Subject: Greeting robot for restaurants

Hello,

We sell service equipment to restaurants through dealers. They keep asking for a robot that welcomes guests at the door and leads them to a table. It should be a standing figure of a woman in a long skirt, hands clasped, with a face that lights up when she speaks. No wheels or cables should show. We expect to sell 200 a year.

She should be 1,500 mm tall and 500 mm wide, and turn round within 800 mm between tables. Two people lift her into a van: 45 kg is the limit, and we would like 35 kg. She should lead guests at 0.4 m/s or more and turn her head at least 40 degrees each way.

The dining rooms are tiled, with lips up to 3 mm and ramps of 1 in 12. Our dealers already lay magnetic strip, 30 mm wide, and 125 kHz floor tags, and she must follow those. They also stock 24 V chargers. So she runs on 24 V with a rated power of 230 W, and works a ten-hour day on one charge.

Guests will bump into her. She must stop at least 200 mm short of a person in her way, and at a touch on the skirt when she backs or turns. She should stay standing when pushed with 80 N at the shoulder, from any side. Staff need a stop button that they can hit without bending down, and must be able to roll her aside when she is stopped or her battery is flat. A dealer must be able to change the batteries on site without taking the figure apart.

She may cost us 2,500 euros to build, and we can't pay for large moulds that need thousands of pieces to earn their keep.

Kind regards

**Design reasoning**

**What the dining room asks**

The figure is tall, narrow and light, and guests will push her. At 80 N, 1,125 mm up, the overturning moment is 90 N m. The parts add up to about 40 kg, or 393 N, with the centre of mass about 374 mm over the floor and 17 mm behind the centre line. To resist the push, that weight needs a lever of 90,000 / 393 = 229 mm, before any tilt. That is the whole half width of her hem. So standing up is the hard requirement, and it decides the base.

**Wheels as wide as the hem allows**

Two driven wheels, 336 mm apart, turn her on the spot. One caster ahead of them would be cheapest, but even at the very front of the hem its tipping edge would run less than 90 mm from the centre of mass. Two casters, 286 mm apart, make that about 155 mm. An axle under the middle would turn in a smaller circle, but needs casters at both ends and leaves less weight on the drives. I put the axle 115 mm behind the centre. The hem then sweeps about 685 mm, and the drives carry 54 % of the weight.

Four rigid wheels would rock on tiles. So each caster stem is screwed into a steel plunger in an acetal guide, under a 19 N/mm spring. It rises 4 mm and drops 1 mm.

**Catching her when she is pushed**

On wheels alone, a backward push of 393 x 98 / 1,125 = 34 N lifts the casters. A 5 mm steel skid therefore runs inside each half of the hem, on two posts and a rear leg. Its edge reaches 219 mm from the centre, 6 mm over the floor. The tyre's flat ends at 180 mm, so the skid lands after a tilt of atan(6 / 39) = 8.7 degrees. With the base held, she then falls sideways at 393 x (219 cos 8.7° - 368 sin 8.7°) / (1,119 cos 8.7° + 219 sin 8.7°) = 55 N.

That misses 80 N. Ballast would have to bring her to about 40 x 80 / 55 = 58 kg, over the limit. Instead the skids carry PTFE pads. On clean tiles, with friction of 0.1, a skid that has taken her weight slides at 39 N. That helps, but not enough: a steady push still throws her over as she slides, at (393 x 161 - 39 x 397) / 742 = 64 N, with her centre of mass 397 mm over the skid's edge and the push 742 mm above that.

The 6 mm also suits the ramps. With 214 mm between wheel contacts, a 1 in 12 crest takes 214 / 4 / 12 = 4.5 mm. The skids' tails are joggled up to 12 mm to pass a ramp's foot. Each front leg has a bevelled PTFE toe that rides up it.

**Driving and stopping**

Each wheel has a bought 60 W brushless gearmotor. It turns at 3,000 / 50 = 60 rpm, which is 0.47 m/s on a 150 mm wheel. Its torque is 0.191 x 50 x 0.81 = 7.7 N m, so the pair could push with 205 N, though the tyres slip at about 0.5 x 214 = 107 N; a 1 in 12 ramp takes 393 / 12 = 33 N. The gearhead's bearings take 450 N, and a wheel puts 107 N on them, or twice that when she tips to one side, so the hub sits straight on the shaft.

Braking at 1.6 m/s² takes 0.47² / 3.2 = 0.07 m. A radar behind the skirt and an infrared sensor at the waist trigger it 400 mm ahead of the hem. Spring brakes hold her at rest. A release button on her back lifts them whatever the key and stop button do. If she ran her battery right down, the button would be dead, and only the hand levers behind the rear door would free her. So the controller must switch her off once the battery has stayed under 23 V for a minute, but not the button; this cut-off isn't in the model yet. Five minutes of rolling take 0.5 x 5 / 60 = 0.04 Ah. The batteries' rated 12 Ah run down to 21 V, so far more than that is left.

**A skirt that feels a touch**

Fixing the hem to the base would be stiffer, but it would feel nothing and would fight the nylon as it swells. So the skirt hangs from the waist, and three soft buffers centre its hem. It gives 14 mm ahead and behind and 10 mm at the sides, onto seven switches. She backs and turns at 0.1 m/s, from which she should stop within 6 mm.

**A steel spine, not a loaded shell**

Four 20 x 1.5 mm tubes rise from a steel deck to the neck. An 80 N push at the shoulder bends them with 80 x 859 = 69 N m at the deck. If the two rear tubes took it all, that would be 34,400 / 375 = 92 MPa, against 235. The 3 mm deck round their welds has still to be worked out, and stiffened if it yields.

Bolting the arms to the nylon torso would let the joint creep loose. Instead two M8 screws per arm clamp aluminium sleeves on a 5 mm steel plate inside the shoulder. Rubber washers, squeezed by 1.6 mm, hold arm and torso.

**Turning the head round its own cable**

A head straight on a servo would put every push on the servo's shaft and leave no way for the face lead. So a hollow aluminium spigot runs in two 40 x 52 x 7 bearings, 22 mm between centres, and the servo drives it through 36 and 72 teeth. An 80 N push on the head puts 80 x 208.5 / 22 = 758 N on the upper bearing, well inside its static rating of over 3 kN. The gears give 1.7 N m continuously. A 2 kg head with all its mass at 118 mm needs 0.3 N m to reach 60 degrees/s in 0.1 s. A pin in a curved slot stops the head just outside its 45 degrees.

**Shells at 200 a year**

The skirt is 872 mm high. An injection mould for it could never pay, and hand-laid glass fibre costs hours on every piece. So skirt, torso, head and arms are rotomoulded nylon, 3 mm thick, moulded closed, then routed or drilled open and painted. That asks for smooth hollow shapes and openings that a router can reach.

The battery door, the back cover and the chest frame are formed ABS. Hands, shoulder caps and ear caps are resin prints and need no tool. Only the small collar has an injection mould, in two simple halves. Plates are laser cut, the frame's tubes are sawn, and most other round parts are turned.

**A day on one charge**

Rated power is 182 W for the wheels, 12 for the brakes, 30 for the 5 V converter and 4 for face and relays: 228 W. She stands at 7 W and draws 40 W more while driving, a quarter of the time. That is 17 W, or 170 Wh in ten hours. Two 12 V 12 Ah lead batteries hold 288 Wh. Lithium would save about 5 kg, but the price aim decides for lead, whose mass also sits low in the base.

Leads to neck, waist and buttons rise between the posts. The face lead twists in the spigot's bore. The leads plug into sockets on the controller and the motor drivers.

**Building her, and getting back in**

Drives, casters, legs and skids go under the base plate, then frame and boards on top, then the neck as a unit. The skirt is lowered over the frame, and the torso follows with its arms already on. Four screws, reached through her back, fix it. The head slips on the spigot and takes one screw through the face window. Last come the hatch and the batteries. The batteries slide out through a rear door once the fuse holder, their leads and one bar are off. A skid comes off by three screws before a wheel is changed.

**Check against the brief**

- Size: met, 1,499 mm tall and 498 mm wide.
- Turning within 800 mm: met, about 685 mm. The wider stance asked for below may add 115 mm at most.
- Wheels and cables out of sight: met from standing height; the hem ends 20 mm over the floor.
- Mass: the 45 kg limit is met at about 40 kg; the wish for 35 kg is missed. A lighter figure falls at a smaller push, and the ballast asked for below takes her up to the limit. The buyer has yet to say whether the push comes before the wish.
- Speed: met, 0.47 m/s. Head: met, 45 degrees each way.
- 24 V and 230 W: met, 228 W. Whether the dealers' chargers suit lead batteries has to be asked. Ten hours: to be tested.
- Ramps: crest and tail clear on paper, but by only 1.5 mm and 0.3 degrees. The toes meet the ramp before the casters do and have to ride up about 2 mm, so climbing is to be tested, as are 3 mm lips.
- Strip and tags: bought sensors, to be tested.
- Face that lights up when she speaks: lamps, voice module and speaker are in the model; how they work together is to be tested.
- Stopping 200 mm short, and at a touch: to be tested.
- 80 N at the shoulder: missed. With the base held she falls at 55 N sideways, and at an estimated 65 N forward and 68 N backward. On tiles she should slide first, which is to be tested, but even then she falls sideways at 64 N. A fast shove can still throw her. She doesn't belong on carpet, and her pads must be kept clean. So before release her stance must grow on all sides, to the full 500 mm across, with the wheels 20 mm further in so that the skids land sooner, the skids' tails raised to pass a ramp's foot, and ballast low down up to 45 kg. With the skids' edges at 240 mm they land after atan(6 / 80) = 4.3 degrees, and the sum for a held base then gives only 82 N sideways; turning room and ramp clearance will suffer, and a push from any side, also one that starts on her wheels, is to be tested. The model doesn't have these changes yet: hem, skids, base plate and drives have to be laid out anew together, and the ballast follows from what they weigh.
- Stop button: met, 1,070 mm up on her back. Rolling aside: the button on her back lifts both brakes, but once she has run her battery flat only if the 23 V cut-off is added, and the push that it takes against the 50:1 gears is to be tested. After a blown fuse or months off charge the button is dead: two people then have to carry her aside, or take the rear door off to reach the levers. So before release the levers need a pull that staff can reach from outside. Battery change: met, through the rear door.
- No large moulds for thousands of pieces: met, only the small collar is injection moulded.
- Cost: not costed; parts and hours must be priced against the 2,500 euros before release. Rotomoulded shells, tool-free prints, lead batteries and a hobby servo serve it.

design.py (build123d, millimetres) builds the pieces and their assembly, and ends with product, the parts list, where each made piece names the folder of its shop programs. Its other words: bodies: what moves as one, the first standing still; joins: how the copies of a body hold; joints: a tree, each at 0 in the pose drawn; stops: copies that meet at the end of a range; couples: gears, screws, belts and cables; rolls: how it runs on the floor; springs: their two ends; cables: drawn only; order: each copy with the way it comes from, and how far; show: about six seconds of the product at work; along: threaded on before the wire is fixed; in_place: wound, tied or threaded where it sits; yearly: how many are made in a year; spec: the ratings, loads, sizes and flows of such a product; aside: pushed off its place meanwhile; drives: what moves each axis. Part 1 of 3:

FILE: design.py
"""Restaurant greeter: a figure with clasped hands and a dot face, on two driven wheels under its skirt."""
import math
from functools import cache
from itertools import accumulate

from build123d import *


# ---------------------------------------------------------------- outer shape
# Rows: height, half width, half depth, fullness (2 is an ellipse), then the centre's x and y and the back's further depth where they aren't 0.
WALL = 3
GLUE = 0.15
HEM_Z, WAIST_Z, NECK_TOP = 20, 892, 1266
HEM_R, HEM_LIP = 12, 9

# At the back the skirt runs out in a short train over the driven wheels
SKIRT = ((HEM_Z + HEM_R, 229, 215, 3, 0, 0, 60), (125, 229, 215, 3, 0, 0, 60), (275, 220, 205, 2.9, 0, 0, 48), (420, 203, 188, 2.8, 0, 0, 30),
         (540, 187, 169, 2.7, 0, 0, 16), (640, 173, 152, 2.6, 0, 0, 7), (750, 152, 128, 2.5), (840, 127, 102, 2.4), (WAIST_Z, 114, 90, 2.4))
WAIST_OPENING = (156, 112, 12)
WAIST_SCREWS = ((-92, -14), (92, -14), (0, 70))
BUSH_D, BUSH_H, BUSH_NOSE, BUSH_PLAY = 16, 6, 8, 1
HEM_SCREW_Z, HEM_SCREW_LIFT = 48, 0.1

# Hatch, battery door and back cover are screwed to rivet nuts, whose heads lie in the covers' wide holes
COVER_T, COVER_GAP, COVER_HOLE, COVER_REACH, RIVET_HOLE = 2, 0.1, 9, 60, 7.2
HATCH, HATCH_OPENING, HATCH_Y, HATCH_Z, HATCH_LEAN = (170, 250, 14), (120, 210, 12), 198, 440, 15
HATCH_SCREWS = [(x, y) for x in (-72, 72) for y in (-105, 105)]
DOOR, DOOR_OPENING, DOOR_Z = (290, 140, 8), (244, 116, 10), 188
DOOR_SCREWS = [(x, DOOR_Z + z) for x in (-133, 133) for z in (-45, 45)]
BACK_COVER, BACK_OPENING, BACK_Z, STOP_Z, RELEASE_Z = (190, 184, 12), (140, 160, 12), 1092, 1070, 1130
BACK_SCREWS = [(x, BACK_Z + z) for x in (-82, 82) for z in (-60, 60)]

TORSO = ((WAIST_Z, 110, 87, 2.4), (930, 116, 91, 2.4), (975, 131, 98, 2.45), (1020, 149, 105, 2.5), (1060, 163, 109, 2.55), (1110, 170, 110, 2.6),
         (1150, 167, 105, 2.6), (1175, 158, 98, 2.55), (1195, 143, 88, 2.5), (1213, 117, 75, 2.4), (1227, 84, 60, 2.2), (1236, 58, 50, 2),
         (1248, 47, 46, 2), (NECK_TOP, 45, 45, 2))
NECK_HOLE = 76
EYE_D, EYE_GAP, EYE_Z = 9, 25, 924
EYE_DIP = 25  # the beam meets a table's top 250 ahead of the hem, and a chair's seat 900 ahead
SHOULDER_X, SHOULDER_Z = 165, 1125
SHOULDER_Y, YOKE_Z, SHOULDER_SCREWS = -3, 1120, ((0, 18), (0, -18))

# Chest frame: half outlines as x, z from top to bottom, and the height of its back over the chest from the outer edge to the inner.
SHIELD = ((0, 1184), (35, 1185), (68, 1186), (98, 1178), (117, 1153), (124, 1115), (121, 1078), (111, 1045), (93, 1014), (67, 988), (35, 971), (0, 965))
PANEL = ((0, 1162), (24, 1162), (48, 1161), (64, 1156), (71, 1140), (73, 1113), (73, 1085), (71, 1061), (66, 1042), (50, 1032), (26, 1029), (0, 1028))
FRAME_BACK = ((0, GLUE), (0.05, GLUE), (0.14, 2.4), (0.28, 4.6), (0.48, 6.2), (0.66, 6.4), (0.8, 5), (0.89, 2.4), (0.95, GLUE), (1, GLUE))
FRAME_T = 1.7  # a sheet of 2, as formed

COLLAR = ((1208, 74, 58, 2, 0, 1), (1230, 83, 65, 2, 0, 3), (1256, 99, 78, 2, 0, 6), (1282, 115, 92, 2, 0, 9), (1312, 124, 102, 2, 0, 11))
COLLAR_RIM = ((-47, 1248), (-28, 1274), (5, 1294), (50, 1303), (125, 1305))

HEAD_R, HEAD_Z, HEAD_FLAT = 118, 1381, 110
VISOR_T, VISOR_GAP = 2, 1
VISOR = ((0, 50), (31, 49), (62, 46), (89, 40), (105, 31), (110, 15), (106, -9), (92, -35), (66, -60), (34, -74), (0, -78))
EAR_D, EAR_FACE_D, EAR_X, EAR_STEP, EAR_CROWN, EAR_BACK, EAR_LAND = 82, 60, 125, 2, 2, 6, 1.5

# Left arm as it hangs; the right one is its mirror image. The left is set forward, so that its hand lies on top.
ARM_TOP, ELBOW, WRIST = (194, 0, 1160), (215, -14, 890), (67, -151, 791)
ARM_R, ELBOW_R, WRIST_R, CUFF_R, ARM_END_R, SLEEVE = 37, 33, 23, 2, 16, 85
ARM_SET = {1: 3, -1: 0}
CAP = ((1048, 56, 41, 2.6, 185, -5), (1080, 57, 42, 2.5, 184, -4), (1122, 62, 46, 2.6, 187, -1), (1150, 62, 42, 2.6, 184), (1165, 58, 32, 2.5, 178),
       (1173, 50, 19, 2.3, 174), (1176, 38, 6, 2, 172))
CAP_MOUTH = ((160, 1056), (178, 1072), (204, 1082), (228, 1081), (255, 1072))
CAP_HOLLOW, PRINT_WALL = (1088, 1152), 2.5

# Hand: along its own z from the wrist, thumb toward +x, back toward -y. Fingers: x at the knuckle, x and z at the tip, radius.
PALM = ((-20, 18, 16, 2), (0, 19, 17, 2), (22, 28, 16, 2.2, 2), (50, 38, 13, 2.5, 2), (78, 38, 12, 2.6, 1, 1), (102, 36, 10, 2.6, 0, 2), (122, 28, 6, 2.4, 1, 4), (134, 18, 3, 2.2, 3, 4))
FINGERS = ((25, 21, 139, 11), (8, 7, 146, 11.5), (-9, -8, 141, 11), (-25, -22, 128, 10))
KNUCKLE_Z, FINGER_CURL = 62, 5
THUMB = ((10, 1, 10), (71, 3, 92), 15, 9)
HAND_TIP = {1: (-54, -195, 720), -1: (42, -160, 695)}
HAND_ROLL = {1: 0, -1: -12}
# A hand's solid peg is potted in the forearm. The resin is locked behind the arm's end wall and in the peg's groove, and takes a pull on the fingers
# in bearing: 200 N there gives 3 MPa on the resin and 10 MPa in the peg
HAND_PEG_D, HAND_PEG_L, HAND_GROOVE, POTTING_L = 30, 40, (25, 20, 28), 50  # groove: diameter, from, to
HAND_HOLLOW, HAND_DRAIN, HAND_DRAINS_Z = (20, 112), 3, (30, 90)

# Apron: outer and inner edge of its frill from the front to the waist, as angle round the skirt and height.
FRILL_OUT = ((0, 499), (20, 498), (40, 497), (54, 505), (67, 532), (78, 582), (87, 655), (97, 760), (114, 877))
FRILL_IN = ((0, 544), (19, 543), (37, 542), (48, 547), (57, 563), (65, 598), (71, 661), (79, 765), (92, 877))
PLEATS = (-8, -6.9, -6, -5.1, -3.7, -1.9, -0.4, 0.8, 2.2, 4.2, 5.8, 6.8, 8)
CLOTH_T, PLEAT_T = 0.8, 6
BAND = ((878, 120.4, 96.1, 2.4), (892, 118, 94, 2.4), (906, 118, 93, 2.4))
# Scarf: angle from the front, then radius and height of its fold and of its edge.
SCARF = ((0, 80, 1282, 103, 1189), (8, 80, 1282, 100, 1193), (20, 80, 1281, 97, 1205), (35, 80, 1280, 96, 1224), (50, 78, 1280, 97, 1248),
         (65, 76, 1281, 100, 1273), (82, 74, 1281, 101, 1290), (135, 68, 1277, 88, 1280), (180, 64, 1274, 82, 1276))
SCARF_T, SCARF_FOLD = 1.5, 2
EAR_BOSS, EAR_PEG, EAR_PEG_L = 14, 8, 5

# ---------------------------------------------------------------- chassis
CLEAR = {3: 3.4, 4: 4.5, 5: 5.5, 6: 6.6, 8: 9}
PITCH = {3: 0.5, 4: 0.7, 5: 0.8, 6: 1, 8: 1.25, 10: 1.5}
ON, UNDER = (Align.CENTER, Align.CENTER, Align.MIN), (Align.CENTER, Align.CENTER, Align.MAX)
grid = lambda x, y: [(sx * x, sy * y) for sy in (-1, 1) for sx in (-1, 1)]
polar = lambda d, angles: [(d / 2 * math.cos(math.radians(a)), d / 2 * math.sin(math.radians(a))) for a in angles]

PLATE_T, SHEET_T = 5, 3  # sheet is bent at a radius of its thickness
PRESS, SLIP, LEAD = 0.01, 0.05, 0.5
BASE = ((60, -194), (132, -179), (181, -123), (207, -50), (207, 30), (196, 56), (146, 56), (146, 178), (166, 186), (166, 205), (116, 243),
        (40, 255))  # the corners of its left half
BASE_Z, BASE_R = 128, 8
BASE_TOP = BASE_Z + PLATE_T
BASE_WINDOWS = ((0, 130, 80, 150), (59, -35, 50, 120), (146, -40, 38, 72))  # x, y, width, length
GROMMET_HOLE, GROMMET_BORE, GROMMET_D, GROMMET_LIP = 24, 19, 30, 26
BASE_GROMMETS, DECK_GROMMETS = ((140, 25), (-140, 25)), ((116, 96), (-116, 96))

# The driven wheels stand behind the centre of mass and carry 54 % of the weight; they and two sprung casters stand as wide as the hem lets them.
# A drive, along z from the gearhead's face outward. Parallel-shaft gearhead of the 80 frame: four M5 on a 94 circle, 15 shaft 15 off centre, DIN 6885 key.
WHEEL_D, WHEEL_W, TRACK, WHEEL_WEB = 150, 36, 336, 10
AXLE_Y, AXLE_Z, GEARHEAD_X = 115, WHEEL_D / 2, TRACK / 2 - 30
GEARHEAD, GEARHEAD_L, MOTOR_L, BRAKE_D, BRAKE_L, GEARHEAD_PILOT, SHAFT_OFFSET = 80, 45, 42, 72, 23, 34, 15
GEARHEAD_SCREWS = [(x, y - SHAFT_OFFSET) for x, y in polar(94, (45, 135, 225, 315))]
SHAFT_D, SHAFT_L, SHAFT_COLLAR, SHAFT_THREAD, KEY, KEY_L, KEY_Z, KEYWAY_TO = 15, 35, 18, 12, 5, 25, 21, 9.8
MOTOR_TORQUE, MOTOR_RPM, GEARHEAD_RATIO, GEARHEAD_YIELD = 0.191, 3000, 50, 0.81
MOTOR_LEADS = {"phases": (6, -58), "hall": (4, -73), "brake": (3, -98)}  # diameter, and z of the outlet
BRAKE_LEVER = (8, 58, 3)
BRACKET_W, BRACKET_FOOT, BRACKET_DROP, BRACKET_PILOT, BRACKET_CORNER = 116, 54, 56, GEARHEAD_PILOT + 0.4, 30
BRACKET_SCREWS = [(GEARHEAD_X - inward, y) for inward in (44, 20) for y in (-48, 48)]
HUB_START, HUB_D, HUB_FLANGE_D, HUB_FLANGE_Z, HUB_FLANGE_T = 6, 30, 54, 17, 9
HUB_FACE = HUB_FLANGE_Z + HUB_FLANGE_T
HUB_END = HUB_FACE + WHEEL_WEB
WHEEL_SCREWS, WASHER, END_WASHER = polar(43, (45, 135, 225, 315)), (12, 6.4, 1.6), (22, 5.3, 2.5)  # ISO 7089; outside, bore, thickness

# Each caster is screwed into a plunger, which a spring of 19 N/mm presses down with 87 N as it stands. So all four wheels keep to an uneven floor:
# a lip of 2 under one caster takes 16 N off a driven wheel's 107, and one of 4 takes half. It drops little, so that the front legs take over early in a tilt.
CASTER_AT, CASTER_H, CASTER_D, CASTER_W, CASTER_TRAIL, CASTER_STEM = (143, -117), 68, 50, 20, 18, (10, 15, 19)  # stem: thread, length, across flats
CASTER_RISE, CASTER_DROP, SEAT_WASHER = 4, 1, (34, 11, 3)  # ISO 7094 M10
SEAT_Z = CASTER_H + SEAT_WASHER[2]
GUIDE_D, GUIDE_BORE, GUIDE_HOLE, GUIDE_FLANGE, GUIDE_SCREWS = 25, 16, 25.4, (50, 10), polar(39, (90, 210, 330))
GUIDE_TOP, GUIDE_NOSE, GUIDE_WASHER = BASE_TOP + GUIDE_FLANGE[1], BASE_TOP - SEAT_Z - CASTER_RISE, (10, 5.3, 1)  # ISO 7089
PLUNGER_D, PLUNGER_L, PLUNGER_THREAD = GUIDE_BORE - 0.15, GUIDE_TOP + CASTER_DROP - SEAT_Z, 16
SPRING_D, SPRING_WIRE, SPRING_COILS, SPRING_FITTED, SPRING_FREE = 34, 4, 5, BASE_Z - SEAT_Z, 61.5

# A steel skid runs inside each half of the hem, from the caster round the driven wheel to the back. It catches the figure when it is leant on and takes its weight
# off the braked wheels, so that on a hard floor it slides away on PTFE pads. Its tail is joggled up to pass the foot of a 1:12 ramp
SKID = ((208, -108), (216, -70), (219, -30), (219, 50), (215, 100), (207, 143), (195, 178), (153, 178), (153, 217), (120, 237), (62, 250), (60, 234), (90, 217), (122, 217),
        (122, 70), (180, 8), (202, 8), (202, -30), (180, -30), (180, -60), (196, -108))  # the left one's corners; its notch lets a key reach the bump switch
SKID_R, SKID_WINDOW, SKID_BEND_Y, SKID_BEND, SKID_STEP = 5, (44, 98, 18), 184, 12, 6
SKID_CLEAR, SKID_PAD, SKID_PAD_T, SKID_PAD_CORNERS = 6, (30, 12), 1.5, (1, 2, 3, 4, 5, 6, 10)  # a pad lies along the edge that leads to each of these corners
SKID_Z, SKID_TAIL_Y = SKID_CLEAR + SKID_PAD_T, SKID_BEND_Y + SKID_STEP / math.tan(math.radians(SKID_BEND))
SKID_POST_D, SKID_POST_L, SKID_POSTS = 18, BASE_Z - SKID_Z - PLATE_T, [(side * 193, y) for side in (1, -1) for y in (-48, 22)]
# Four legs stand inside the hem, at these angles round the skirt. The rear ones carry the skids' tails, the front ones a bevelled PTFE toe each, as low as the skids
LEG_D, LEG_THREAD, FOOT_THREAD, LEG_ANGLES = 25, 24, 14, (9, 152)
LEG_Z = SKID_Z + SKID_STEP + PLATE_T
LEG_L = BASE_Z - LEG_Z
TOE_D, TOE_H, TOE_BEVEL, TOE_POCKET = 42, LEG_Z - SKID_CLEAR, 3, (10, 7.5)
# The skirt hangs from the waist alone. Three soft buffers centre its hem on the legs, squeezed by more than it can swell.
# A touch from any side moves it onto one of seven switches; it gives 14 ahead and behind, and 10 beside the wheels.
# Each switch slides 6 either way in slots, and is set from below to a gap of 2 to 2.5 once the skirt is on.
BUFFER_D, BUFFER_L, BUFFER_FITTED, BUFFER_THREAD = 30, 25, 20, 6
SWITCH, SWITCH_REACH, SWITCH_GAP, SWITCH_SCREWS, SWITCH_ANGLES = (28, 16, 10), 36, 2.5, ((-11, 5), (11, -5)), (87, 30, -30, -87, 141, 180, -141)
SWITCH_ROLLER, SWITCH_SLOT, NUT_PLATE = 12, (16, 4), (32, 20, 3)

# Track sensor and tag reader hang on aluminium, ahead of the motors' fields.
HANGER_W, HANGER_HEAD, HANGER_TAIL, HANGER_Y = 56, 32, 8, (-138, -60)
HANGER_SCREWS = ((-18, 22), (18, 22))
SENSOR, SENSOR_Z, SENSOR_SCREW_Z, SENSOR_SCREWS, SENSOR_THREAD, TRACK_W, TAG_W = (20, 32), 22, 44, (-18, 18), 8, 110, 70
# A third hanger stands on the base plate with a radar, which looks through the skirt at shin height and sees its whole width from 100 ahead of the hem.
RADAR_W, RADAR_Y = 46, -165

BATTERY, BATTERY_Y = (98, 151, 95), -32  # sealed lead, 12 V 12 Ah, 6.3 tabs
BATTERY_X, BATTERY_TAB, MAT_T = BATTERY[0] / 2, (30, 68, 98), 2
BATTERY_Z = BASE_TOP + MAT_T
FUSE_BOX, FUSE_GRIP = (16, 26, 11), 6
PAD, PAD_Y, PAD_FITTED = (25, 12, 5), -13, 3.5
CLAMP_H, CLAMP_LIP, CLAMP_FOOT, CLAMP_SCREW_Y, CLAMP_SLOT = MAT_T + BATTERY[2] + PAD_FITTED, 21, 30, 19, 9.5
BAR, BAR_Y = (238, 24, 4), BATTERY_Y + BATTERY[1] / 2
# 204 between the pillars takes two cases that are each 1 over size and swollen; foam sleeves take up the rest.
PILLAR_D, PILLAR_L, PILLAR_THREAD, PILLAR_X, FOAM_WALL, FOAM_L = 16, 130, 16, 110, 6, 40
PILLARS = [(x, y) for y in (-95, BAR_Y - PILLAR_D / 2) for x in (-PILLAR_X, PILLAR_X)]

DECK, DECK_Y, DECK_Z, DECK_WINDOW, DECK_WINDOW_X = (270, 280, 20), 20, BASE_TOP + PILLAR_L, (70, 66, 10), 43
DECK_TOP = DECK_Z + SHEET_T
POST_D, POST_WALL, POST_L, POST_HOLE, POST_VENT, POST_END_T = 20, 1.5, 897, 20.4, 6, 2
POSTS = grid(32, 40)
WAIST_PLATE, WAIST_PLATE_Z, WAIST_WINDOW, WAIST_WINDOW_X = (210, 160, 75), WAIST_Z - WALL - SHEET_T, (24, 70, 10), 66
LOOM_D, TIE, TIES_Z = 12, (4.8, 1.2), (420, 760)
LOOM_OFFSET = (POST_D + LOOM_D) / 2
INLINE_PLUG, INLINE_Z = (11.8, 44), 1040

# A yoke on the rear posts carries both arms, through a bent plate each and two sleeves that pass both walls of the arm.
# The wide holes of the plates let the torso be centred on the neck. A rubber washer on each sleeve's nose presses arm and torso on the plate:
# it is squeezed by 20 %, and by 8 to 32 % when both walls are 0.5 off their size.
YOKE, YOKE_T, YOKE_SCREWS, YOKE_HOLE = (132, 56, 5), 4, ((54, 16), (54, -16)), 10
YOKE_Y = POSTS[-1][1] + POST_D / 2
SHOULDER_WEB_Y, SHOULDER_WEB, SHOULDER_TAIL = YOKE_Y + YOKE_T + PLATE_T, (36, 115), 16
SHOULDER_SLEEVE, SLEEVE_NOSE, SLEEVE_PLAY, SLEEVE_POCKET = (25, 74), 14, 0.1, (14, 10)
RUBBER_WASHER, RUBBER_SQUEEZE = (24, SLEEVE_NOSE, 8), 0.2
SLEEVE_STEP = 2 * WALL + RUBBER_WASHER[2] * (1 - RUBBER_SQUEEZE)
THICK_WASHER = {5: (15, 5.3, 2), 6: (17, 6.4, 3)}  # DIN 7349

# ---------------------------------------------------------------- neck
NECK_RANGE, NECK_PLATE_T = 45, 4
NECK_Z = DECK_TOP + POST_L + POST_END_T + NECK_PLATE_T
NECK_PLATE, NECK_PLATE_X, NECK_PLATE_HOLE = (116, 104, 8), 12, 49
NECK_BEARING = (40, 52, 7, 44)  # 6808
NECK_SPACER = (49, 15)
NECK_FLANGE_D, NECK_FLANGE_T, NECK_HOUSING_D, NECK_LIP_D, NECK_LIP_T = 78, 6, 60, 49, 3
NECK_SCREWS = polar(69, (0, 120, 240))
NECK_SPAN = 2 * NECK_BEARING[2] + NECK_SPACER[1]
SPIGOT_BORE, SPIGOT_D, SPIGOT_SEAT, HEAD_FLANGE_D, HEAD_FLANGE_T, HEAD_BOSS_D, HEAD_BOSS_L, HEAD_PLAY = 20, 44, 32, 66, 8, 42, 55, 0.2
HEAD_FLOOR = HEAD_Z - HEAD_FLAT - NECK_Z
FLANGE_SCREW_Z, COUNTERSINK, ACCESS_HOLE = 47, 11.2, 14  # over the head's floor, where a driver reaches it through the window; ISO 10642 M5
HEAD_SCREWS = grid(19, 19)
MODULE, GEAR_TEETH, PINION_TEETH, GEAR_W, BACKLASH = 1, 72, 36, 8, 0.1
GEAR_Z, GEAR_HUB_D, GEAR_HUB_L = -23, 68, 10
SET_SCREW_Z, SET_SCREW_L, SET_SCREW_ANGLES = GEAR_W + GEAR_HUB_L / 2, 12, (0, 90)
STOP_PIN_D, STOP_PIN_L, STOP_R, STOP_SLOT_W, STOP_ANGLE = 4, 16, 30, 5, 47
SERVO_X = MODULE * (GEAR_TEETH + PINION_TEETH) / 2
SERVO, SERVO_Y, SERVO_TAB, SERVO_NOSE = (20, 40, 39), 10, (54, 2.5), 10  # standard servo case
SERVO_SCREWS = [(x, SERVO_Y + y) for x, y in grid(5, 24)]
SERVO_STALL, HORN_D, HORN_T, HORN_PILOT = 2.9, 20, 3, 8
HORN_SCREWS = ((0, -7), (0, 7))

# ---------------------------------------------------------------- electrics but for the face
BOARD_T, STANDOFF_L = 1.6, 10
CONTROLLER, CONTROLLER_Y = (190, 96, 3), 106
CONTROLLER_SCREWS = [(0, -25), *grid(90, 43)]
SOCKETS = {"charger": (-76, 41), "battery": (-57, 37), "key": (-40, 37), "right power": (24, 37), "left power": (42, 37), "stop": (62, 37),
           "right brake": (85, 22), "left brake": (85, 10), "rear bump": (85, -4), "front bump": (85, -22),
           "right control": (-72, -40), "radio": (-56, -40), "servo": (-41, -40), "waist": (-26, -40), "face": (-9, -40), "voice": (8, -40),
           "tag": (24, -40), "track": (42, -40), "left control": (64, -40), "radar": (79, -40)}
DRIVER, DRIVER_AT, DRIVER_EAR = (62, 82, 28), (95, -30), 47
DRIVER_SOCKETS = {"phases": (-10, 28), "hall": (12, 28), "control": (-10, -28), "power": (12, -28)}
MODULE_BOX, MODULE_EAR, VOICE_AT, RADIO_AT = (56, 40, 18), 33, (42, -95), (-42, -95)
PLUG_H = 6
STOP_D, PANEL_D, PANEL_L = 22, 16, 32  # IEC 60947-5-1 hole of 22.3
KEY_AT, CHARGE_AT = (-28, 60), (28, 60)
SPEAKER_AT, SPEAKER, SPEAKER_SCREWS = (0, -30), (78, 3, 34), grid(31, 31)
GRILLE_HOLE, GRILLE_STEP, GRILLE_RINGS = 4, 7, 4
EYE_SENSOR, EYE_BARREL = (45, 18, 14), 8

# The face, in the board's own x and y about the head's centre: two chevrons and a mouth.
# Only these lamps are fitted, and not a full matrix: each eye and the mouth blink by themselves
DOT_PITCH, DOT_HOLE, EYES_Y, MOUTH_Y = 6.2, 4.5, 3, -33
EYE_DOTS = [((8.5 + abs(row) + col) * DOT_PITCH, EYES_Y + row * DOT_PITCH) for col in (0, 1) for row in range(-4, 5)]
MOUTH_DOTS = [((col - 6.5) * DOT_PITCH, MOUTH_Y) for col in range(14)]
DOTS = [*EYE_DOTS, *((-x, y) for x, y in EYE_DOTS), *MOUTH_DOTS]
FACE_BOARD = ((88, 33), (88, -26), (67, -47))
FACE_SCREWS = ((-52, -40), (52, -40), (-36, -14), (36, -14))
FACE_SOCKET = (0, 10)
FACE_BRACKET_Y, FACE_FOOT, FACE_BAR = -32, (56, 28), (116, -46, -8)
MASK_T, MAGNET, MAGNET_Z, MAGNET_BOSS = 2, (6, 3), 3, 10


# ---------------------------------------------------------------- flowing shapes
def eased(rows, steps):
    """A function of 0..1 that runs smoothly through the rows, and never overshoots them."""
    rates = [[(v - u) / h for u, v in zip(a, b)] for a, b, h in zip(rows, rows[1:], steps)]
    slopes = [rates[0], *([2 * p * q / (p + q) if p * q > 0 else 0 for p, q in zip(a, b)] for a, b in zip(rates, rates[1:])), rates[-1]]
    marks = [0, *accumulate(steps)]

    def row(s):
        k = max([0] + [i for i, m in enumerate(marks[:-1]) if m <= s * marks[-1]])
        t, h = (s * marks[-1] - marks[k]) / steps[k], steps[k]
        return [(1 + 2 * t) * (1 - t) ** 2 * a + t * (1 - t) ** 2 * h * p + t * t * (3 - 2 * t) * b + t * t * (t - 1) * h * q
                for a, b, p, q in zip(rows[k], rows[k + 1], slopes[k], slopes[k + 1])]
    return row


@cache
def profile(rows):
    rows = [(*r, 0, 0, 0)[:7] for r in rows]
    return eased(rows, [math.hypot(b[0] - a[0], max(abs(b[1] - a[1]), abs(b[2] - a[2]))) for a, b in zip(rows, rows[1:])])


def level(rows, z):
    """Where between 0 and 1 the rows reach height z."""
    low, high = 0, 1
    for _ in range(30):
        middle = (low + high) / 2
        low, high = (middle, high) if profile(rows)(middle)[0] < z else (low, middle)
    return low


def spot(rows, s, angle):
    """A point of the surface; the angle counts from the front toward +x."""
    z, a, b, n, x, y, train = profile(rows)(s)
    u, v = math.sin(math.radians(angle)), -math.cos(math.radians(angle))
    k = (abs(u) ** n + abs(v) ** n) ** (-1 / n)
    return Vector(x + a * u * k, y + (b + train * (v > 0)) * v * k, z)


def normal(rows, s, angle):
    return (spot(rows, s, angle + 0.5) - spot(rows, s, angle - 0.5)).cross(spot(rows, s + 0.002, angle) - spot(rows, s - 0.002, angle)).normalized()


def off_surface(rows, angle, z, lift=0):
    s = level(rows, z)
    return spot(rows, s, angle) + normal(rows, s, angle) * lift


def tangent(rows, angle, z):
    """The plane that touches the surface there, with its normal outward."""
    s = level(rows, z)
    out = normal(rows, s, angle)
    return Plane(spot(rows, s, angle), x_dir=Vector(0, 0, 1).cross(out), z_dir=out)


def angle_at(rows, x, z):
    _, a, _, n, *_ = profile(rows)(level(rows, z))
    return math.degrees(math.atan2(x / a, (1 - abs(x / a) ** n) ** (1 / n)))


def front(rows, x, z):
    return tangent(rows, angle_at(rows, x, z), z)


def rear(rows, x, z):
    return tangent(rows, 180 - angle_at(rows, x, z), z)


def ring(points):
    return Wire([Edge.make_spline(points, periodic=True, parameters=list(range(len(points) + 1)))])


def round_about(count=32):
    """Even angles all round, from the back."""
    return [185 + 360 * k / count for k in range(count)]


@cache
def skin(rows, inset=0, count=40, around=32):
    """The smooth solid through the rows, or the one that lies inset inside it; its ends stay level."""
    rings = []
    for k in range(count + 1):
        points = []
        for angle in round_about(around):
            out = normal(rows, k / count, angle)
            if k in (0, count):
                out = Vector(out.X, out.Y) / (1 - out.Z ** 2)
            points.append(spot(rows, k / count, angle) - out * inset)
        rings.append(ring(points))
    return Solid.make_loft(rings)


def sewn(*strips):
    """The solid inside several surfaces, each lofted through its own wires."""
    faces = [face for strip in strips for face in ([strip] if isinstance(strip, Face) else Shell.make_loft(strip, ruled=len(strip) == 2).faces())]
    return Solid(Shell(faces)).fix()


def both_sides(half):
    """A closed symmetric outline from its +x half."""
    return [*half, *((-x, z) for x, z in half[-2:0:-1])]


def outline(half):
    return Face(Wire([Edge.make_spline([Vector(p) for p in both_sides(half)], periodic=True)]))


def slab(x=1000, y=1000, z0=-1000, z1=2000):
    return Solid.make_box(2 * x, 2 * y, z1 - z0, Plane((-x, -y, z0)))


# ---------------------------------------------------------------- skirt
HATCH_PLANE = Plane((0, HATCH_Y, HATCH_Z), x_dir=(-1, 0, 0), z_dir=Vector(0, 1, 0).rotate(Axis.X, HATCH_LEAN))
HEM_SEATS = [tangent(SKIRT, angle, HEM_SCREW_Z).offset(HEM_SCREW_LIFT).location for angle in (-LEG_ANGLES[0], LEG_ANGLES[-1], -LEG_ANGLES[-1])]
DOOR_PLANE = Plane((0, rear(SKIRT, 0, HEM_SCREW_Z).origin.Y + 5, DOOR_Z), x_dir=(1, 0, 0), z_dir=(0, -1, 0))
DOOR_SEATS = [rear(SKIRT, x, z).location for x, z in DOOR_SCREWS]
HATCH_SEATS = [HATCH_PLANE.location * Pos(p) for p in HATCH_SCREWS]


def hatch_well(inset):
    """The well that the hatch lies in, with walls at 45 degrees."""
    rim = 2 + 0.4 * inset
    with BuildPart() as well:
        for z in (0, 40):
            with BuildSketch(HATCH_PLANE.offset(z - inset)):
                RectangleRounded(HATCH[0] + 2 * (rim + z), HATCH[1] + 2 * (rim + z), HATCH[2] + rim + z)
        loft(ruled=True)
    return well.part


@cache
def skirt_body(inset=0):
    """The wall, and under it the hem, which rolls inward through a quarter circle."""
    roll = [ring([spot(SKIRT, 0, angle) - normal(SKIRT, 0, angle) * (HEM_R - u) - Vector(0, 0, v) for angle in round_about()])
            for u, v in polar(2 * (HEM_R - inset), range(0, 91, 15))]
    with BuildPart() as body:
        add(sewn(Face(roll[-1]), roll, *skin(SKIRT, inset).faces().sort_by(Axis.Z)[1:]))
        if inset:
            add(slab(z1=WAIST_Z - inset), mode=Mode.INTERSECT)
        add(hatch_well(inset), mode=Mode.SUBTRACT)
    return body.part


def hem_opening():
    return Face(ring([Vector(*tuple(off_surface(SKIRT, -7.5 * k, HEM_SCREW_Z, -HEM_LIP))[:2]) for k in range(48)]))


def make_skirt():
    with BuildPart() as skirt:
        add(skirt_body())
        add(skirt_body(WALL), mode=Mode.SUBTRACT)
        extrude(hem_opening(), HEM_Z + 2 * WALL, dir=(0, 0, 1), mode=Mode.SUBTRACT)
        for plane, opening in ((Plane.XY.offset(WAIST_Z), WAIST_OPENING), (HATCH_PLANE, HATCH_OPENING)):
            with BuildSketch(plane):
                RectangleRounded(*opening)
            extrude(amount=WALL + 1, both=True, mode=Mode.SUBTRACT)
        with BuildSketch(DOOR_PLANE):
            RectangleRounded(*DOOR_OPENING)
        extrude(amount=COVER_REACH, mode=Mode.SUBTRACT)
        drill([(x, y, WAIST_Z) for x, y in WAIST_SCREWS], BUSH_NOSE + BUSH_PLAY, WALL + 1)
        drill(HATCH_SEATS + DOOR_SEATS, RIVET_HOLE, WALL + 1)
        drill(HEM_SEATS, CLEAR[5], WALL + 1)
    return skirt.part


def cover(rows, plane, size, seats):
    """A formed sheet that lies on a shell's back."""
    with BuildPart() as sheet:
        with BuildSketch(plane):
            RectangleRounded(*size)
        extrude(amount=COVER_REACH)
        add(skin(rows, -COVER_GAP - COVER_T), mode=Mode.INTERSECT)
        add(skin(rows, -COVER_GAP), mode=Mode.SUBTRACT)
        drill(seats, COVER_HOLE, 2 * COVER_T)
    return sheet.part


def make_battery_door():
    return cover(SKIRT, DOOR_PLANE, DOOR, DOOR_SEATS)


# ---------------------------------------------------------------- torso
def arm_set(side):
    return Pos(0, 0, SHOULDER_Z) * Rot(-ARM_SET[side], 0, 0) * Pos(0, 0, -SHOULDER_Z)


def shoulder_seat(side):
    """The flat that an arm is bolted to: z outward, y up."""
    return Plane((side * SHOULDER_X, SHOULDER_Y, YOKE_Z), x_dir=(0, side, 0), z_dir=(side, 0, 0)).location


EYE_SEAT = Plane((0, front(TORSO, EYE_GAP / 2, EYE_Z).origin.Y, EYE_Z), x_dir=(1, 0, 0), z_dir=Vector(0, -1, 0).rotate(Axis.X, EYE_DIP)).location
EYE_SEATS = [EYE_SEAT * Pos(side * EYE_GAP / 2, 0) for side in (1, -1)]
BACK_PLANE = Plane((0, rear(TORSO, 0, BACK_Z).origin.Y + 5, BACK_Z), x_dir=(1, 0, 0), z_dir=(0, -1, 0))
*BACK_SEATS, STOP_SEAT, RELEASE_SEAT = [rear(TORSO, x, z).location for x, z in (*BACK_SCREWS, (0, STOP_Z), (0, RELEASE_Z))]


@cache
def torso_body(inset=0):
    with BuildPart() as body:
        add(skin(TORSO, inset))
        add(slab(SHOULDER_X - inset, z0=WAIST_Z + inset, z1=NECK_TOP - inset) if inset else slab(SHOULDER_X), mode=Mode.INTERSECT)
    return body.part


def make_torso():
    with BuildPart() as torso:
        add(torso_body())
        add(torso_body(WALL), mode=Mode.SUBTRACT)
        with BuildSketch(Plane.XY.offset(WAIST_Z)):
            RectangleRounded(*WAIST_OPENING)
            with Locations(*WAIST_SCREWS):
                Circle((BUSH_D + BUSH_PLAY) / 2)
        extrude(amount=WALL + 1, both=True, mode=Mode.SUBTRACT)
        with BuildSketch(BACK_PLANE):
            RectangleRounded(*BACK_OPENING)
        extrude(amount=COVER_REACH, mode=Mode.SUBTRACT)
        drill([(0, 0, NECK_TOP)], NECK_HOLE, WALL + 1)
        drill([shoulder_seat(side) * Pos(p) for side in (1, -1) for p in SHOULDER_SCREWS], SLEEVE_NOSE, WALL + 1)
        drill(BACK_SEATS, RIVET_HOLE, WALL + 1)
        drill(EYE_SEATS, EYE_D, 3 * WALL)
    return torso.part


def make_back_cover():
    """It carries the stop button and the brakes' release button at hand height; behind it lie the yoke's screws, the servo and the waist sensor's plug."""
    with BuildPart() as lid:
        add(cover(TORSO, BACK_PLANE, BACK_COVER, BACK_SEATS))
        drill([STOP_SEAT], STOP_D + 0.5, 2 * COVER_T)
        drill([RELEASE_SEAT], PANEL_D + 0.5, 2 * COVER_T)
    return lid.part


@cache
def chest_spokes():
    """Lines across the chest frame, from its outer edge to its inner, all round."""
    edges = [ring([Vector(p) for p in both_sides(half)]).edge() for half in (SHIELD, PANEL)]
    return [[Vector(edge.geom_adaptor().Value(k / 2)) for edge in edges] for k in range(2 * len(both_sides(SHIELD)))]


def chest_point(a, b, across, lift):
    seat = front(TORSO, *tuple(a + (b - a) * across)[:2])
    return seat.origin - Vector(0, lift / abs(seat.z_dir.Y), 0)


def chest_contours(t):
    """Rings round the frame on its back, or on its face if t is the wall."""
    rings = [[chest_point(a, b, *step) for a, b in chest_spokes()] for step in FRAME_BACK]

    def point(k, j):
        across, along = rings[min(k + 1, len(rings) - 1)][j] - rings[max(k - 1, 0)][j], rings[k][(j + 1) % len(rings[k])] - rings[k][j - 1]
        return rings[k][j] - Vector(0, t / abs(across.cross(along).normalized().Y), 0)
    return [ring([point(k, j) for j in range(len(points))]) for k, points in enumerate(rings)]


def make_chest_frame():
    face, back = chest_contours(FRAME_T), chest_contours(0)
    with BuildPart() as frame:
        add(sewn([back[0], face[0]], [*face[:-2], face[-1]], [face[-1], back[-1]], back[:2], back[1:-1], back[-2:]))
    return frame.part


def above_collar():
    """The room over the collar's rim and before its tips."""
    (y0, z0), (y1, z1) = COLLAR_RIM[0], COLLAR_RIM[-1]
    with BuildPart() as room:
        with BuildSketch(Plane.YZ):
            with BuildLine():
                Spline(*COLLAR_RIM)
                Polyline((y1, z1), (2 * y1, z1), (2 * y1, HEAD_Z), (-2 * y1, HEAD_Z), (-2 * y1, COLLAR[0][0]), (y0 - 3, COLLAR[0][0]), (y0, z0))
            make_face()
        extrude(amount=2 * y1, both=True)
    return room.part


def collar_seat():
    return Pos(0, 0, GLUE) * skin(TORSO)


def make_collar():
    with BuildPart() as collar:
        add(skin(COLLAR, 0, 8))
        add([skin(COLLAR, WALL, 8), above_collar(), collar_seat()], mode=Mode.SUBTRACT)
    return collar.part


# ---------------------------------------------------------------- head, about its centre
def visor_prism(grow=0):
    face, edge = outline(VISOR), outline(VISOR).edge()
    if grow:
        face = Face(ring([edge @ (k / 120) + Vector(0, 0, 1).cross(edge % (k / 120)) * grow for k in range(120)]))
    return Solid.extrude(Plane.XZ * face, (0, -2 * HEAD_R, 0))


def ball(radius):
    """A sphere with its poles on z and its seam at the back."""
    return Solid.make_sphere(radius).rotate(Axis.Z, 85)


@cache
def head_body(inset=0):
    with BuildPart() as body:
        add(ball(HEAD_R - inset))
        add(slab(z0=inset - HEAD_FLAT), mode=Mode.INTERSECT)
    return body.part


EAR_SEATS = [Rot(0, 0, side * EAR_BACK) * Rot(0, side * 90, 0) for side in (1, -1)]


def make_head():
    with BuildPart() as head:
        add(head_body())
        add(head_body(WALL), mode=Mode.SUBTRACT)
        add(visor_prism(VISOR_GAP), mode=Mode.SUBTRACT)
        with Locations((0, 0, -HEAD_FLAT)):
            Hole(HEAD_BOSS_D / 2, WALL + 1)
            with Locations(*HEAD_SCREWS):
                Hole(CLEAR[4] / 2, WALL + 1)
        with Locations(*[seat * Pos(0, 0, HEAD_R) for seat in EAR_SEATS]):
            Hole(EAR_PEG / 2, WALL + 1)
    return head.part


def make_visor():
    with BuildPart() as visor:
        add(ball(HEAD_R))
        add(ball(HEAD_R - VISOR_T), mode=Mode.SUBTRACT)
        add(visor_prism(), mode=Mode.INTERSECT)
    return visor.part


def make_ear_cap():
    """A rim with a raised disc; its peg places it, and it is glued along its edge and on its boss."""
    rim_z, disc_z = math.sqrt(HEAD_R ** 2 - (EAR_D / 2 - EAR_LAND) ** 2), EAR_X + EAR_STEP
    with BuildPart() as ear:
        with BuildSketch(Plane.XZ) as section:
            with BuildLine():
                RadiusArc((0, HEAD_R), (EAR_D / 2 - EAR_LAND, rim_z), HEAD_R)
                Polyline((EAR_D / 2 - EAR_LAND, rim_z), (EAR_D / 2, rim_z), (EAR_D / 2 - 2, EAR_X), (EAR_FACE_D / 2 + 1, EAR_X), (EAR_FACE_D / 2, disc_z))
                RadiusArc((EAR_FACE_D / 2, disc_z), (0, disc_z + EAR_CROWN), -((EAR_FACE_D / 2) ** 2 + EAR_CROWN ** 2) / (2 * EAR_CROWN))
                Line((0, disc_z + EAR_CROWN), (0, HEAD_R))
            make_face()
            fillet(section.vertices().sort_by(Axis.X)[-2], 4)
        revolve(axis=Axis.Z)
        with BuildSketch(Plane.XY.offset(EAR_X - 2)):
            Circle(EAR_D / 2 - 5)
            Circle(EAR_BOSS / 2, mode=Mode.SUBTRACT)
        extrude(amount=rim_z - EAR_X, mode=Mode.SUBTRACT)
        peg = EAR_PEG - 2 * GLUE
        revolve(lathe_section((0, HEAD_R - EAR_PEG_L), (peg, HEAD_R - EAR_PEG_L, 2 * LEAD), (peg, HEAD_R + 1), (0, HEAD_R + 1)), Axis.Z)
    return ear.part


# ---------------------------------------------------------------- arms, each about its elbow, and hands, each about its wrist
def arm_points(side):
    return [Vector(side * x, y, z) for x, y, z in (ARM_TOP, ELBOW, WRIST)]


def arm_frame(side):
    """The arm's own frame: origin at the elbow, z up the upper arm, the forearm in the xz plane."""
    top, elbow, wrist = arm_points(side)
    up = (top - elbow).normalized()
    return Plane(elbow, x_dir=(wrist - elbow) - up * up.dot(wrist - elbow), z_dir=up)


UPPER_ARM = (arm_points(1)[0] - arm_points(1)[1]).length
FOREARM = arm_frame(1).to_local_coords(arm_points(1)[2])
WRIST_PLANE = Plane(FOREARM, x_dir=(0, 1, 0), z_dir=FOREARM)


def arm_seat(side):
    """The shoulder's flat in the arm's own frame."""
    return arm_frame(side).location.inverse() * arm_set(side).inverse() * shoulder_seat(side)


def upper_arm(inset):
    """The root and upper arm, run on past the elbow."""
    with BuildPart() as limb:
        with BuildSketch(Plane.XZ) as section:
            top, slope = UPPER_ARM - inset, (ARM_R - ELBOW_R) / (UPPER_ARM - SLEEVE)
            Polygon((0, -40), (ELBOW_R - inset - 40 * slope, -40), (ARM_R - inset, UPPER_ARM - SLEEVE), (ARM_R - inset, top), (0, top), align=None)
            fillet(section.vertices().group_by(Axis.Y)[-1].sort_by(Axis.X)[-1], ARM_END_R - inset)
        revolve(axis=Axis.Z)
    return limb.part


@cache
def arm_body(side, inset=0):
    """Upper arm and forearm meet in a mitre."""
    mitre = Plane(z_dir=Vector(0, 0, 1) - FOREARM.normalized(), origin=(0, 0, 0))
    with BuildPart() as body:
        add(upper_arm(inset))
        split(bisect_by=mitre)
        elbow = body.faces().filter_by(mitre)[0].outer_wire()
        seam = (elbow @ 0) - FOREARM.normalized() * (elbow @ 0).dot(FOREARM.normalized())
        wrist = Wire.make_circle(WRIST_R - inset, Plane(WRIST_PLANE.offset(-inset).origin, x_dir=seam, z_dir=FOREARM))
        split(bisect_by=Plane(arm_seat(side)).offset(inset))
        add(Solid.make_loft([elbow, wrist], True))
        if not inset:
            fillet(body.faces().filter_by(WRIST_PLANE).edges(), CUFF_R)
    return body.part


def make_arm(side):
    with BuildPart() as arm:
        add(arm_body(side))
        add(arm_body(side, WALL), mode=Mode.SUBTRACT)
        with Locations(*[arm_seat(side) * Pos(p) for p in SHOULDER_SCREWS]):
            Hole(SLEEVE_NOSE / 2, WALL + 1)
            with Locations((0, 0, 2 * ARM_R)):
                Hole(SHOULDER_SLEEVE[0] / 2, ARM_R)
        with Locations(WRIST_PLANE):
            Hole(HAND_PEG_D / 2, WALL + 1)
    return arm.part


def make_left_arm():
    return make_arm(1)


def make_right_arm():
    return make_arm(-1)


@cache
def make_left_cap():
    """A puffed sleeve, pushed on from the side over the arm's root and its screws."""
    with BuildPart() as cap:
        add(skin(CAP, 0, 20, 24))
        with BuildSketch(Plane.XZ):
            with BuildLine():
                Spline(*CAP_MOUTH)
                Polyline(CAP_MOUTH[-1], (CAP_MOUTH[-1][0], WAIST_Z), (CAP_MOUTH[0][0], WAIST_Z), CAP_MOUTH[0])
            make_face()
        extrude(amount=60, both=True, mode=Mode.SUBTRACT)
        with BuildPart(mode=Mode.SUBTRACT) as socket:
            with BuildSketch(Plane(ELBOW, x_dir=(1, 0, (ELBOW[0] - ARM_TOP[0]) / (ARM_TOP[2] - ELBOW[2])), z_dir=arm_frame(1).z_dir)):
                SlotCenterPoint((-ARM_R, 0), (0, 0), 2 * (ARM_R + GLUE))
            extrude(amount=UPPER_ARM + GLUE)
            fillet(socket.faces().sort_by(Axis.Z)[-1].edges(), ARM_END_R + GLUE)
        add(skin(CAP, PRINT_WALL, 20, 24) & slab(z0=CAP_HOLLOW[0], z1=CAP_HOLLOW[1]), mode=Mode.SUBTRACT)
        split(bisect_by=Plane.YZ.offset(SHOULDER_X + 2 * GLUE))
    return cap.part


def make_right_cap():
    with BuildPart() as cap:
        add(mirror(make_left_cap(), Plane.YZ, mode=Mode.PRIVATE))
    return cap.part


def arm_place(side):
    return arm_set(side) * arm_frame(side).location


def hand_frame(side):
    wrist = (arm_place(side) * Pos(FOREARM)).position
    along = (Vector(HAND_TIP[side]) - wrist).normalized()
    return Plane(wrist, x_dir=Vector(0, 1, 0).cross(along), z_dir=along).location * Rot(0, 0, HAND_ROLL[side])

def digit(root, tip, r_root, r_tip):
    """A tapering finger with round ends."""
    length = (Vector(tip) - Vector(root)).length
    with BuildPart() as finger:
        with BuildSketch(Plane.XZ):
            with BuildLine():
                RadiusArc((0, -r_root), (r_root, 0), -r_root)
                Line((r_root, 0), (r_tip, length - r_tip))
                RadiusArc((r_tip, length - r_tip), (0, length), -r_tip)
                Line((0, length), (0, -r_root))
            make_face()
        revolve(axis=Axis.Z)
    return Plane(root, z_dir=Vector(tip) - Vector(root)) * finger.part


def hand_peg(play):
    """From the wrist's face along -z."""
    d, (root, start, end) = HAND_PEG_D - 2 * play, HAND_GROOVE
    with BuildPart() as peg:
        revolve(lathe_section((0, 0), (d, 0), (d, -start), (root, -start), (root, -end), (d, -end), (d, -HAND_PEG_L, 2 * LEAD), (0, -HAND_PEG_L)), Axis.Z)
    return peg.part


def make_potting():
    """In the arm's frame. It is poured through a sleeve's hole, with the hand hanging down in a jig."""
    with BuildPart() as potting:
        add(arm_body(1, WALL + SLIP))
        split(bisect_by=WRIST_PLANE.offset(-POTTING_L))
        fillet(potting.faces().sort_by(Axis(WRIST_PLANE.location))[-1].edges(), CUFF_R)
        add(WRIST_PLANE * hand_peg(GLUE - SLIP), mode=Mode.SUBTRACT)
    return potting.part


def make_hand(side):
    wrist = Plane(hand_frame(side).inverse() * arm_place(side) * WRIST_PLANE.location)
    across = lambda x, y, z: (side * x, y, z)
    palm = tuple((*r[:4], side * (*r, 0)[4], (*r, 0, 0)[5]) for r in PALM)
    with BuildPart() as hand:
        add(skin(palm, 0, 12, 20))
        for x0, x1, z1, r in FINGERS:
            add(digit(across(x0, 0, KNUCKLE_Z), across(x1, FINGER_CURL, z1), r, r - 1))
        add(digit(across(*THUMB[0]), across(*THUMB[1]), *THUMB[2:]))
        split(bisect_by=wrist)
        add(wrist * hand_peg(GLUE))
        add(skin(palm, PRINT_WALL, 12, 20) & slab(z0=HAND_HOLLOW[0], z1=HAND_HOLLOW[1]), mode=Mode.SUBTRACT)
        with Locations(*[Pos(0, 0, z) * Rot(-90, 0, 0) for z in HAND_DRAINS_Z]):
            Cylinder(HAND_DRAIN / 2, PALM[0][2], align=ON, mode=Mode.SUBTRACT)
    return hand.part


def make_left_hand():
    return make_hand(1)


def make_right_hand():
    return make_hand(-1)


# ---------------------------------------------------------------- clothes: a bought waist apron (panel, frill and band) and a bought scarf
def frill_edge(table, step):
    """Angle and height along the frill; the step counts rows from the front, negative toward -x."""
    angle, z = eased([(-a, z) for a, z in table[:0:-1]] + list(table), [1] * (2 * len(table) - 2))((step / (len(table) - 1) + 1) / 2)
    return angle, z


def strip(inner, outer):
    """A thin closed section from the points of its two sides."""
    return Wire([Edge.make_spline(inner, parameters=list(range(len(inner)))), Edge.make_line(inner[-1], outer[-1]),
                 Edge.make_spline(outer[::-1], parameters=list(range(len(outer)))), Edge.make_line(outer[0], inner[0])])


def make_apron():
    seam = [[0.8 * i + 0.2 * o for i, o in zip(frill_edge(FRILL_IN, k / 4), frill_edge(FRILL_OUT, k / 4))] for k in range(12, 33)]
    reach = lambda z: next(a0 + (a1 - a0) * (z - z0) / (z1 - z0) for (a0, z0), (a1, z1) in zip(seam, seam[1:]) if z <= z1 + 1e-6)
    seam.append((seam[-1][0], BAND[0][0] + 3))
    low, high = seam[0][1], seam[-1][1]
    sections = []
    for z in (low + (high - low) * (k / 14) ** 1.6 for k in range(15)):
        s = level(SKIRT, z)
        angles = [reach(z) * k / 10 for k in range(-10, 11)]
        outs = [Vector(n.X, n.Y) / (1 - n.Z ** 2) for n in (normal(SKIRT, s, a) for a in angles)]
        sections.append(strip(*[[spot(SKIRT, s, a) + out * lift for a, out in zip(angles, outs)] for lift in (0.05, CLOTH_T)]))
    with BuildPart() as apron:
        add(Solid.make_loft(sections))
    return apron.part


def make_frill():
    """Knife pleats: each rises toward its fold."""
    def section(step, rise):
        (a0, z0), (a1, z1) = frill_edge(FRILL_IN, step), frill_edge(FRILL_OUT, step)
        a, b = off_surface(SKIRT, a0, z0, CLOTH_T + 0.1), off_surface(SKIRT, a1, z1, CLOTH_T + 0.1)
        middle = off_surface(SKIRT, (a0 + a1) / 2, (z0 + z1) / 2, CLOTH_T + 0.1)
        out = normal(SKIRT, level(SKIRT, middle.Z), (a0 + a1) / 2)
        across = (b - a).normalized()
        out = (out - across * out.dot(across)).normalized()
        middle = (a + b) / 2 + out * out.dot(middle - (a + b) / 2)
        b += across * 3 * rise
        return strip([a, middle, b], [p + out * (CLOTH_T + PLEAT_T * rise * share) for p, share in ((a, 0.3), (middle, 0.65), (b, 1))])
    pleats = [[section(a + (b - a - 0.02) * k / 5, k / 5) for k in range(6)] for a, b in zip(PLEATS, PLEATS[1:])]
    with BuildPart() as frill:
        add(sewn(Face(pleats[0][0]), *pleats, *([a[-1], b[0]] for a, b in zip(pleats, pleats[1:])), Face(pleats[-1][-1])))
    return frill.part


def make_band():
    with BuildPart() as band:
        add(skin(BAND, 0, 2))
        add(skin(BAND, 2, 2), mode=Mode.SUBTRACT)
    return band.part


def make_scarf():
    """Tied round the neck inside the collar, with its corner on the chest."""
    drape = eased(SCARF, [b[0] - a[0] for a, b in zip(SCARF, SCARF[1:])])

    def section(angle, t):
        _, r1, z1, r2, z2 = drape(abs(angle) / 180)
        neck, fold, edge = Vector(TORSO[-1][1] + SCARF_T + GLUE, NECK_TOP - 5), Vector(r1, z1), Vector(r2, z2)
        ripple = SCARF_FOLD * math.sin(math.pi * t) * math.sin(5 * math.pi * t + math.radians(2 * angle)) * min((edge - fold).length / 80, 1)
        return neck * (1 - t) ** 3 + fold * 3 * t * (1 - t) + edge * t ** 3 + Vector(ripple, 0)

    def contour(t, lift):
        points = []
        for angle in range(-180, 180, 6):
            way = (section(angle, t + 0.05) - section(angle, t - 0.05)).normalized()
            p = section(angle, t) + Vector(-way.Y, way.X) * lift
            points.append(Vector(0, -p.X, p.Y).rotate(Axis.Z, angle))
        return ring(points)
    under, over = [[contour(k / 12, lift) for k in range(13)] for lift in (-SCARF_T, 0)]
    with BuildPart() as scarf:
        add(sewn(under, [under[-1], over[-1]], over, [over[0], under[0]]))
    return scarf.part


# ---------------------------------------------------------------- plates and bent sheet
def drill(places, d, depth=None):
    """Holes through the sketch or part that is being built."""
    with Locations(*places):
        if depth is None:
            Circle(d / 2, mode=Mode.SUBTRACT)
        else:
            Hole(d / 2, depth)


def folded(points, t):
    """The section of a strip of thickness t, bent at a radius of t along this middle line."""
    with BuildSketch() as section:
        with BuildLine():
            FilletPolyline(*points, radius=1.5 * t)
        trace(line_width=t)
    return section.sketch


def inside_hem(angle, inset, z):
    """A place so far inside the skirt's foot, with its y outward."""
    seat = tangent(SKIRT, angle, HEM_SCREW_Z).offset(-inset)
    return Plane((seat.origin.X, seat.origin.Y, z), x_dir=seat.z_dir.cross(Vector(0, 0, 1)), z_dir=(0, 0, 1)).location


def in_plan(frames, places=((0, 0),)):
    return [tuple((frame * Pos(p)).position)[:2] for frame in frames for p in places]


LEGS = in_plan([inside_hem(side * angle, WALL + BUFFER_FITTED + LEG_D / 2, 0) for angle in LEG_ANGLES for side in (1, -1)])
SKID_SEATS = {side: [Pos(side * x, y, z) * Rot(180, 0, 0) for x, y, z in (*((*p, SKID_Z) for p in SKID_POSTS[:2]), (*LEGS[2], SKID_Z + SKID_STEP))] for side in (1, -1)}
SWITCHES = [inside_hem(angle, WALL + SWITCH_GAP + SWITCH_REACH, BASE_Z) for angle in SWITCH_ANGLES]
HANGERS = [*(Pos(0, y, BASE_Z) for y in HANGER_Y), Pos(0, RADAR_Y, BASE_TOP) * Rot(0, 180, 0)]
CASTERS = [Pos(side * CASTER_AT[0], CASTER_AT[1], 0) for side in (1, -1)]
CLAMPS = [Pos(x, BATTERY_Y - BATTERY[1] / 2 - PAD_FITTED, BASE_TOP) * Rot(0, 0, 180) for x in (BATTERY_X, -BATTERY_X)]
DRIVERS = [Pos(side * DRIVER_AT[0], DRIVER_AT[1], DECK_TOP) for side in (1, -1)]
HANGER_PLACES, GUIDE_PLACES = in_plan(HANGERS, HANGER_SCREWS), in_plan(CASTERS, GUIDE_SCREWS)
CLAMP_PLACES, DRIVER_PLACES = in_plan(CLAMPS, [(0, CLAMP_SCREW_Y)]), in_plan(DRIVERS, ((0, -DRIVER_EAR), (0, DRIVER_EAR)))
BRACKET_PLACES = [(side * x, AXLE_Y + y) for side in (1, -1) for x, y in BRACKET_SCREWS]
BASE_THREADS = {5: [*BRACKET_PLACES, *HANGER_PLACES, *CLAMP_PLACES, *GUIDE_PLACES]}
CONTROLLER_PLACES = [(x, y + CONTROLLER_Y) for x, y in CONTROLLER_SCREWS]
MODULE_PLACES = [(x + ear, y) for x, y in (VOICE_AT, RADIO_AT) for ear in (-MODULE_EAR, MODULE_EAR)]
YOKE_PLACES = [(side * x, y) for side in (1, -1) for x, y in YOKE_SCREWS]


def make_base_plate():
    with BuildPart() as plate:
        with BuildSketch() as blank:
            Polygon(*BASE, *((-x, y) for x, y in BASE[::-1]), align=None)
            fillet(blank.vertices(), BASE_R)
            for x, y, width, length in BASE_WINDOWS:
                with Locations(*{(x, y), (-x, y)}):
                    RectangleRounded(width, length, BASE_R, mode=Mode.SUBTRACT)
            drill(BASE_GROMMETS, GROMMET_HOLE)
            drill(PILLARS + LEGS + SKID_POSTS, CLEAR[8])
            drill(in_plan(CASTERS), GUIDE_HOLE)
            with Locations(*[switch * Pos(x, y, -BASE_Z) for switch in SWITCHES for x, y in SWITCH_SCREWS]):
                SlotOverall(*SWITCH_SLOT, rotation=90, mode=Mode.SUBTRACT)
            for size, places in BASE_THREADS.items():
                drill(places, size)
        extrude(amount=PLATE_T)
    return plate.part


def skid_outline(stretch=0):
    """The left skid from above, or with its joggle stretched flat."""
    with BuildSketch() as blank:
        Polygon(*((x, y + stretch * (y > SKID_TAIL_Y)) for x, y in SKID), align=None)
        fillet(blank.vertices(), SKID_R)
        with Locations((TRACK / 2, AXLE_Y)):
            RectangleRounded(*SKID_WINDOW, mode=Mode.SUBTRACT)
    return blank.sketch


@cache
def make_left_skid():
    low = SKID_Z + PLATE_T / 2
    with BuildPart() as skid:
        with BuildSketch(Plane.YZ):
            add(folded(((-TRACK, low), (SKID_BEND_Y, low), (SKID_TAIL_Y, low + SKID_STEP), (TRACK, low + SKID_STEP)), PLATE_T))
        extrude(amount=TRACK)
        extrude(skid_outline(), BASE_Z, mode=Mode.INTERSECT)
        with Locations(*SKID_SEATS[1]):
            CounterSinkHole(CLEAR[5] / 2, COUNTERSINK / 2, PLATE_T, 90)
    return skid.part


def make_right_skid():
    with BuildPart() as skid:
        add(mirror(make_left_skid(), Plane.YZ, mode=Mode.PRIVATE))
    return skid.part


def make_skid_pad():
    with BuildPart() as pad:
        with BuildSketch():
            RectangleRounded(*SKID_PAD, 2)
        extrude(amount=SKID_PAD_T)
    return pad.part


def under_skid(side, corner):
    """A pad's place: flush with the skid's edge, and just short of this corner."""
    start, end = (Vector(side * x, y, SKID_CLEAR + SKID_STEP * (y > SKID_TAIL_Y)) for x, y in SKID[corner - 1:corner + 1])
    length, width = SKID_PAD
    return Plane(end, x_dir=end - start, z_dir=(0, 0, 1)).location * Pos(-SKID_R - length / 2, side * width / 2)


def make_motor_bracket():
    """In the drive's frame: z outward along the axle, y up."""
    top = BASE_Z - AXLE_Z
    with BuildPart() as bracket:
        with BuildSketch(Plane.ZY):
            add(folded(((PLATE_T / 2, -BRACKET_DROP), (PLATE_T / 2, top - PLATE_T / 2), (-BRACKET_FOOT, top - PLATE_T / 2)), PLATE_T))
        extrude(amount=BRACKET_W / 2, both=True)
        fillet(bracket.edges().filter_by(Axis.Z).group_by(Axis.Y)[0], BRACKET_CORNER)
        drill([(0, 0)], BRACKET_PILOT, PLATE_T)
        drill(GEARHEAD_SCREWS, CLEAR[5], PLATE_T)
        drill([Pos(y, top, x - GEARHEAD_X) * Rot(90, 0, 0) for x, y in BRACKET_SCREWS], CLEAR[5], PLATE_T)
    return bracket.part


def make_hanger():
    """Its top at z = 0, the front of its leg at y = 0."""
    drop, middle = BASE_Z - SENSOR_SCREW_Z, SHEET_T / 2
    with BuildPart() as hanger:
        with BuildSketch(Plane.YZ):
            add(folded(((middle, -drop - HANGER_TAIL), (middle, -middle), (HANGER_HEAD, -middle)), SHEET_T))
        extrude(amount=HANGER_W / 2, both=True)
        drill(HANGER_SCREWS, CLEAR[5], SHEET_T)
        drill([Pos(x, 0, -drop) * Rot(90, 0, 0) for x in SENSOR_SCREWS], CLEAR[4], SHEET_T)
    return hanger.part


def make_nut_plate():
    """It lies over a bump switch's slots and takes both its screws, so that they are tightened from below alone."""
    with BuildPart() as plate:
        with BuildSketch():
            RectangleRounded(*NUT_PLATE)
            drill(SWITCH_SCREWS, 3)
        extrude(amount=SHEET_T)
    return plate.part


def make_battery_mat():
    """It cushions the batteries, and grips them."""
    with BuildPart() as mat:
        with BuildSketch():
            RectangleRounded(2 * BATTERY[0], BATTERY[1], 5)
        extrude(amount=MAT_T)
    return mat.part
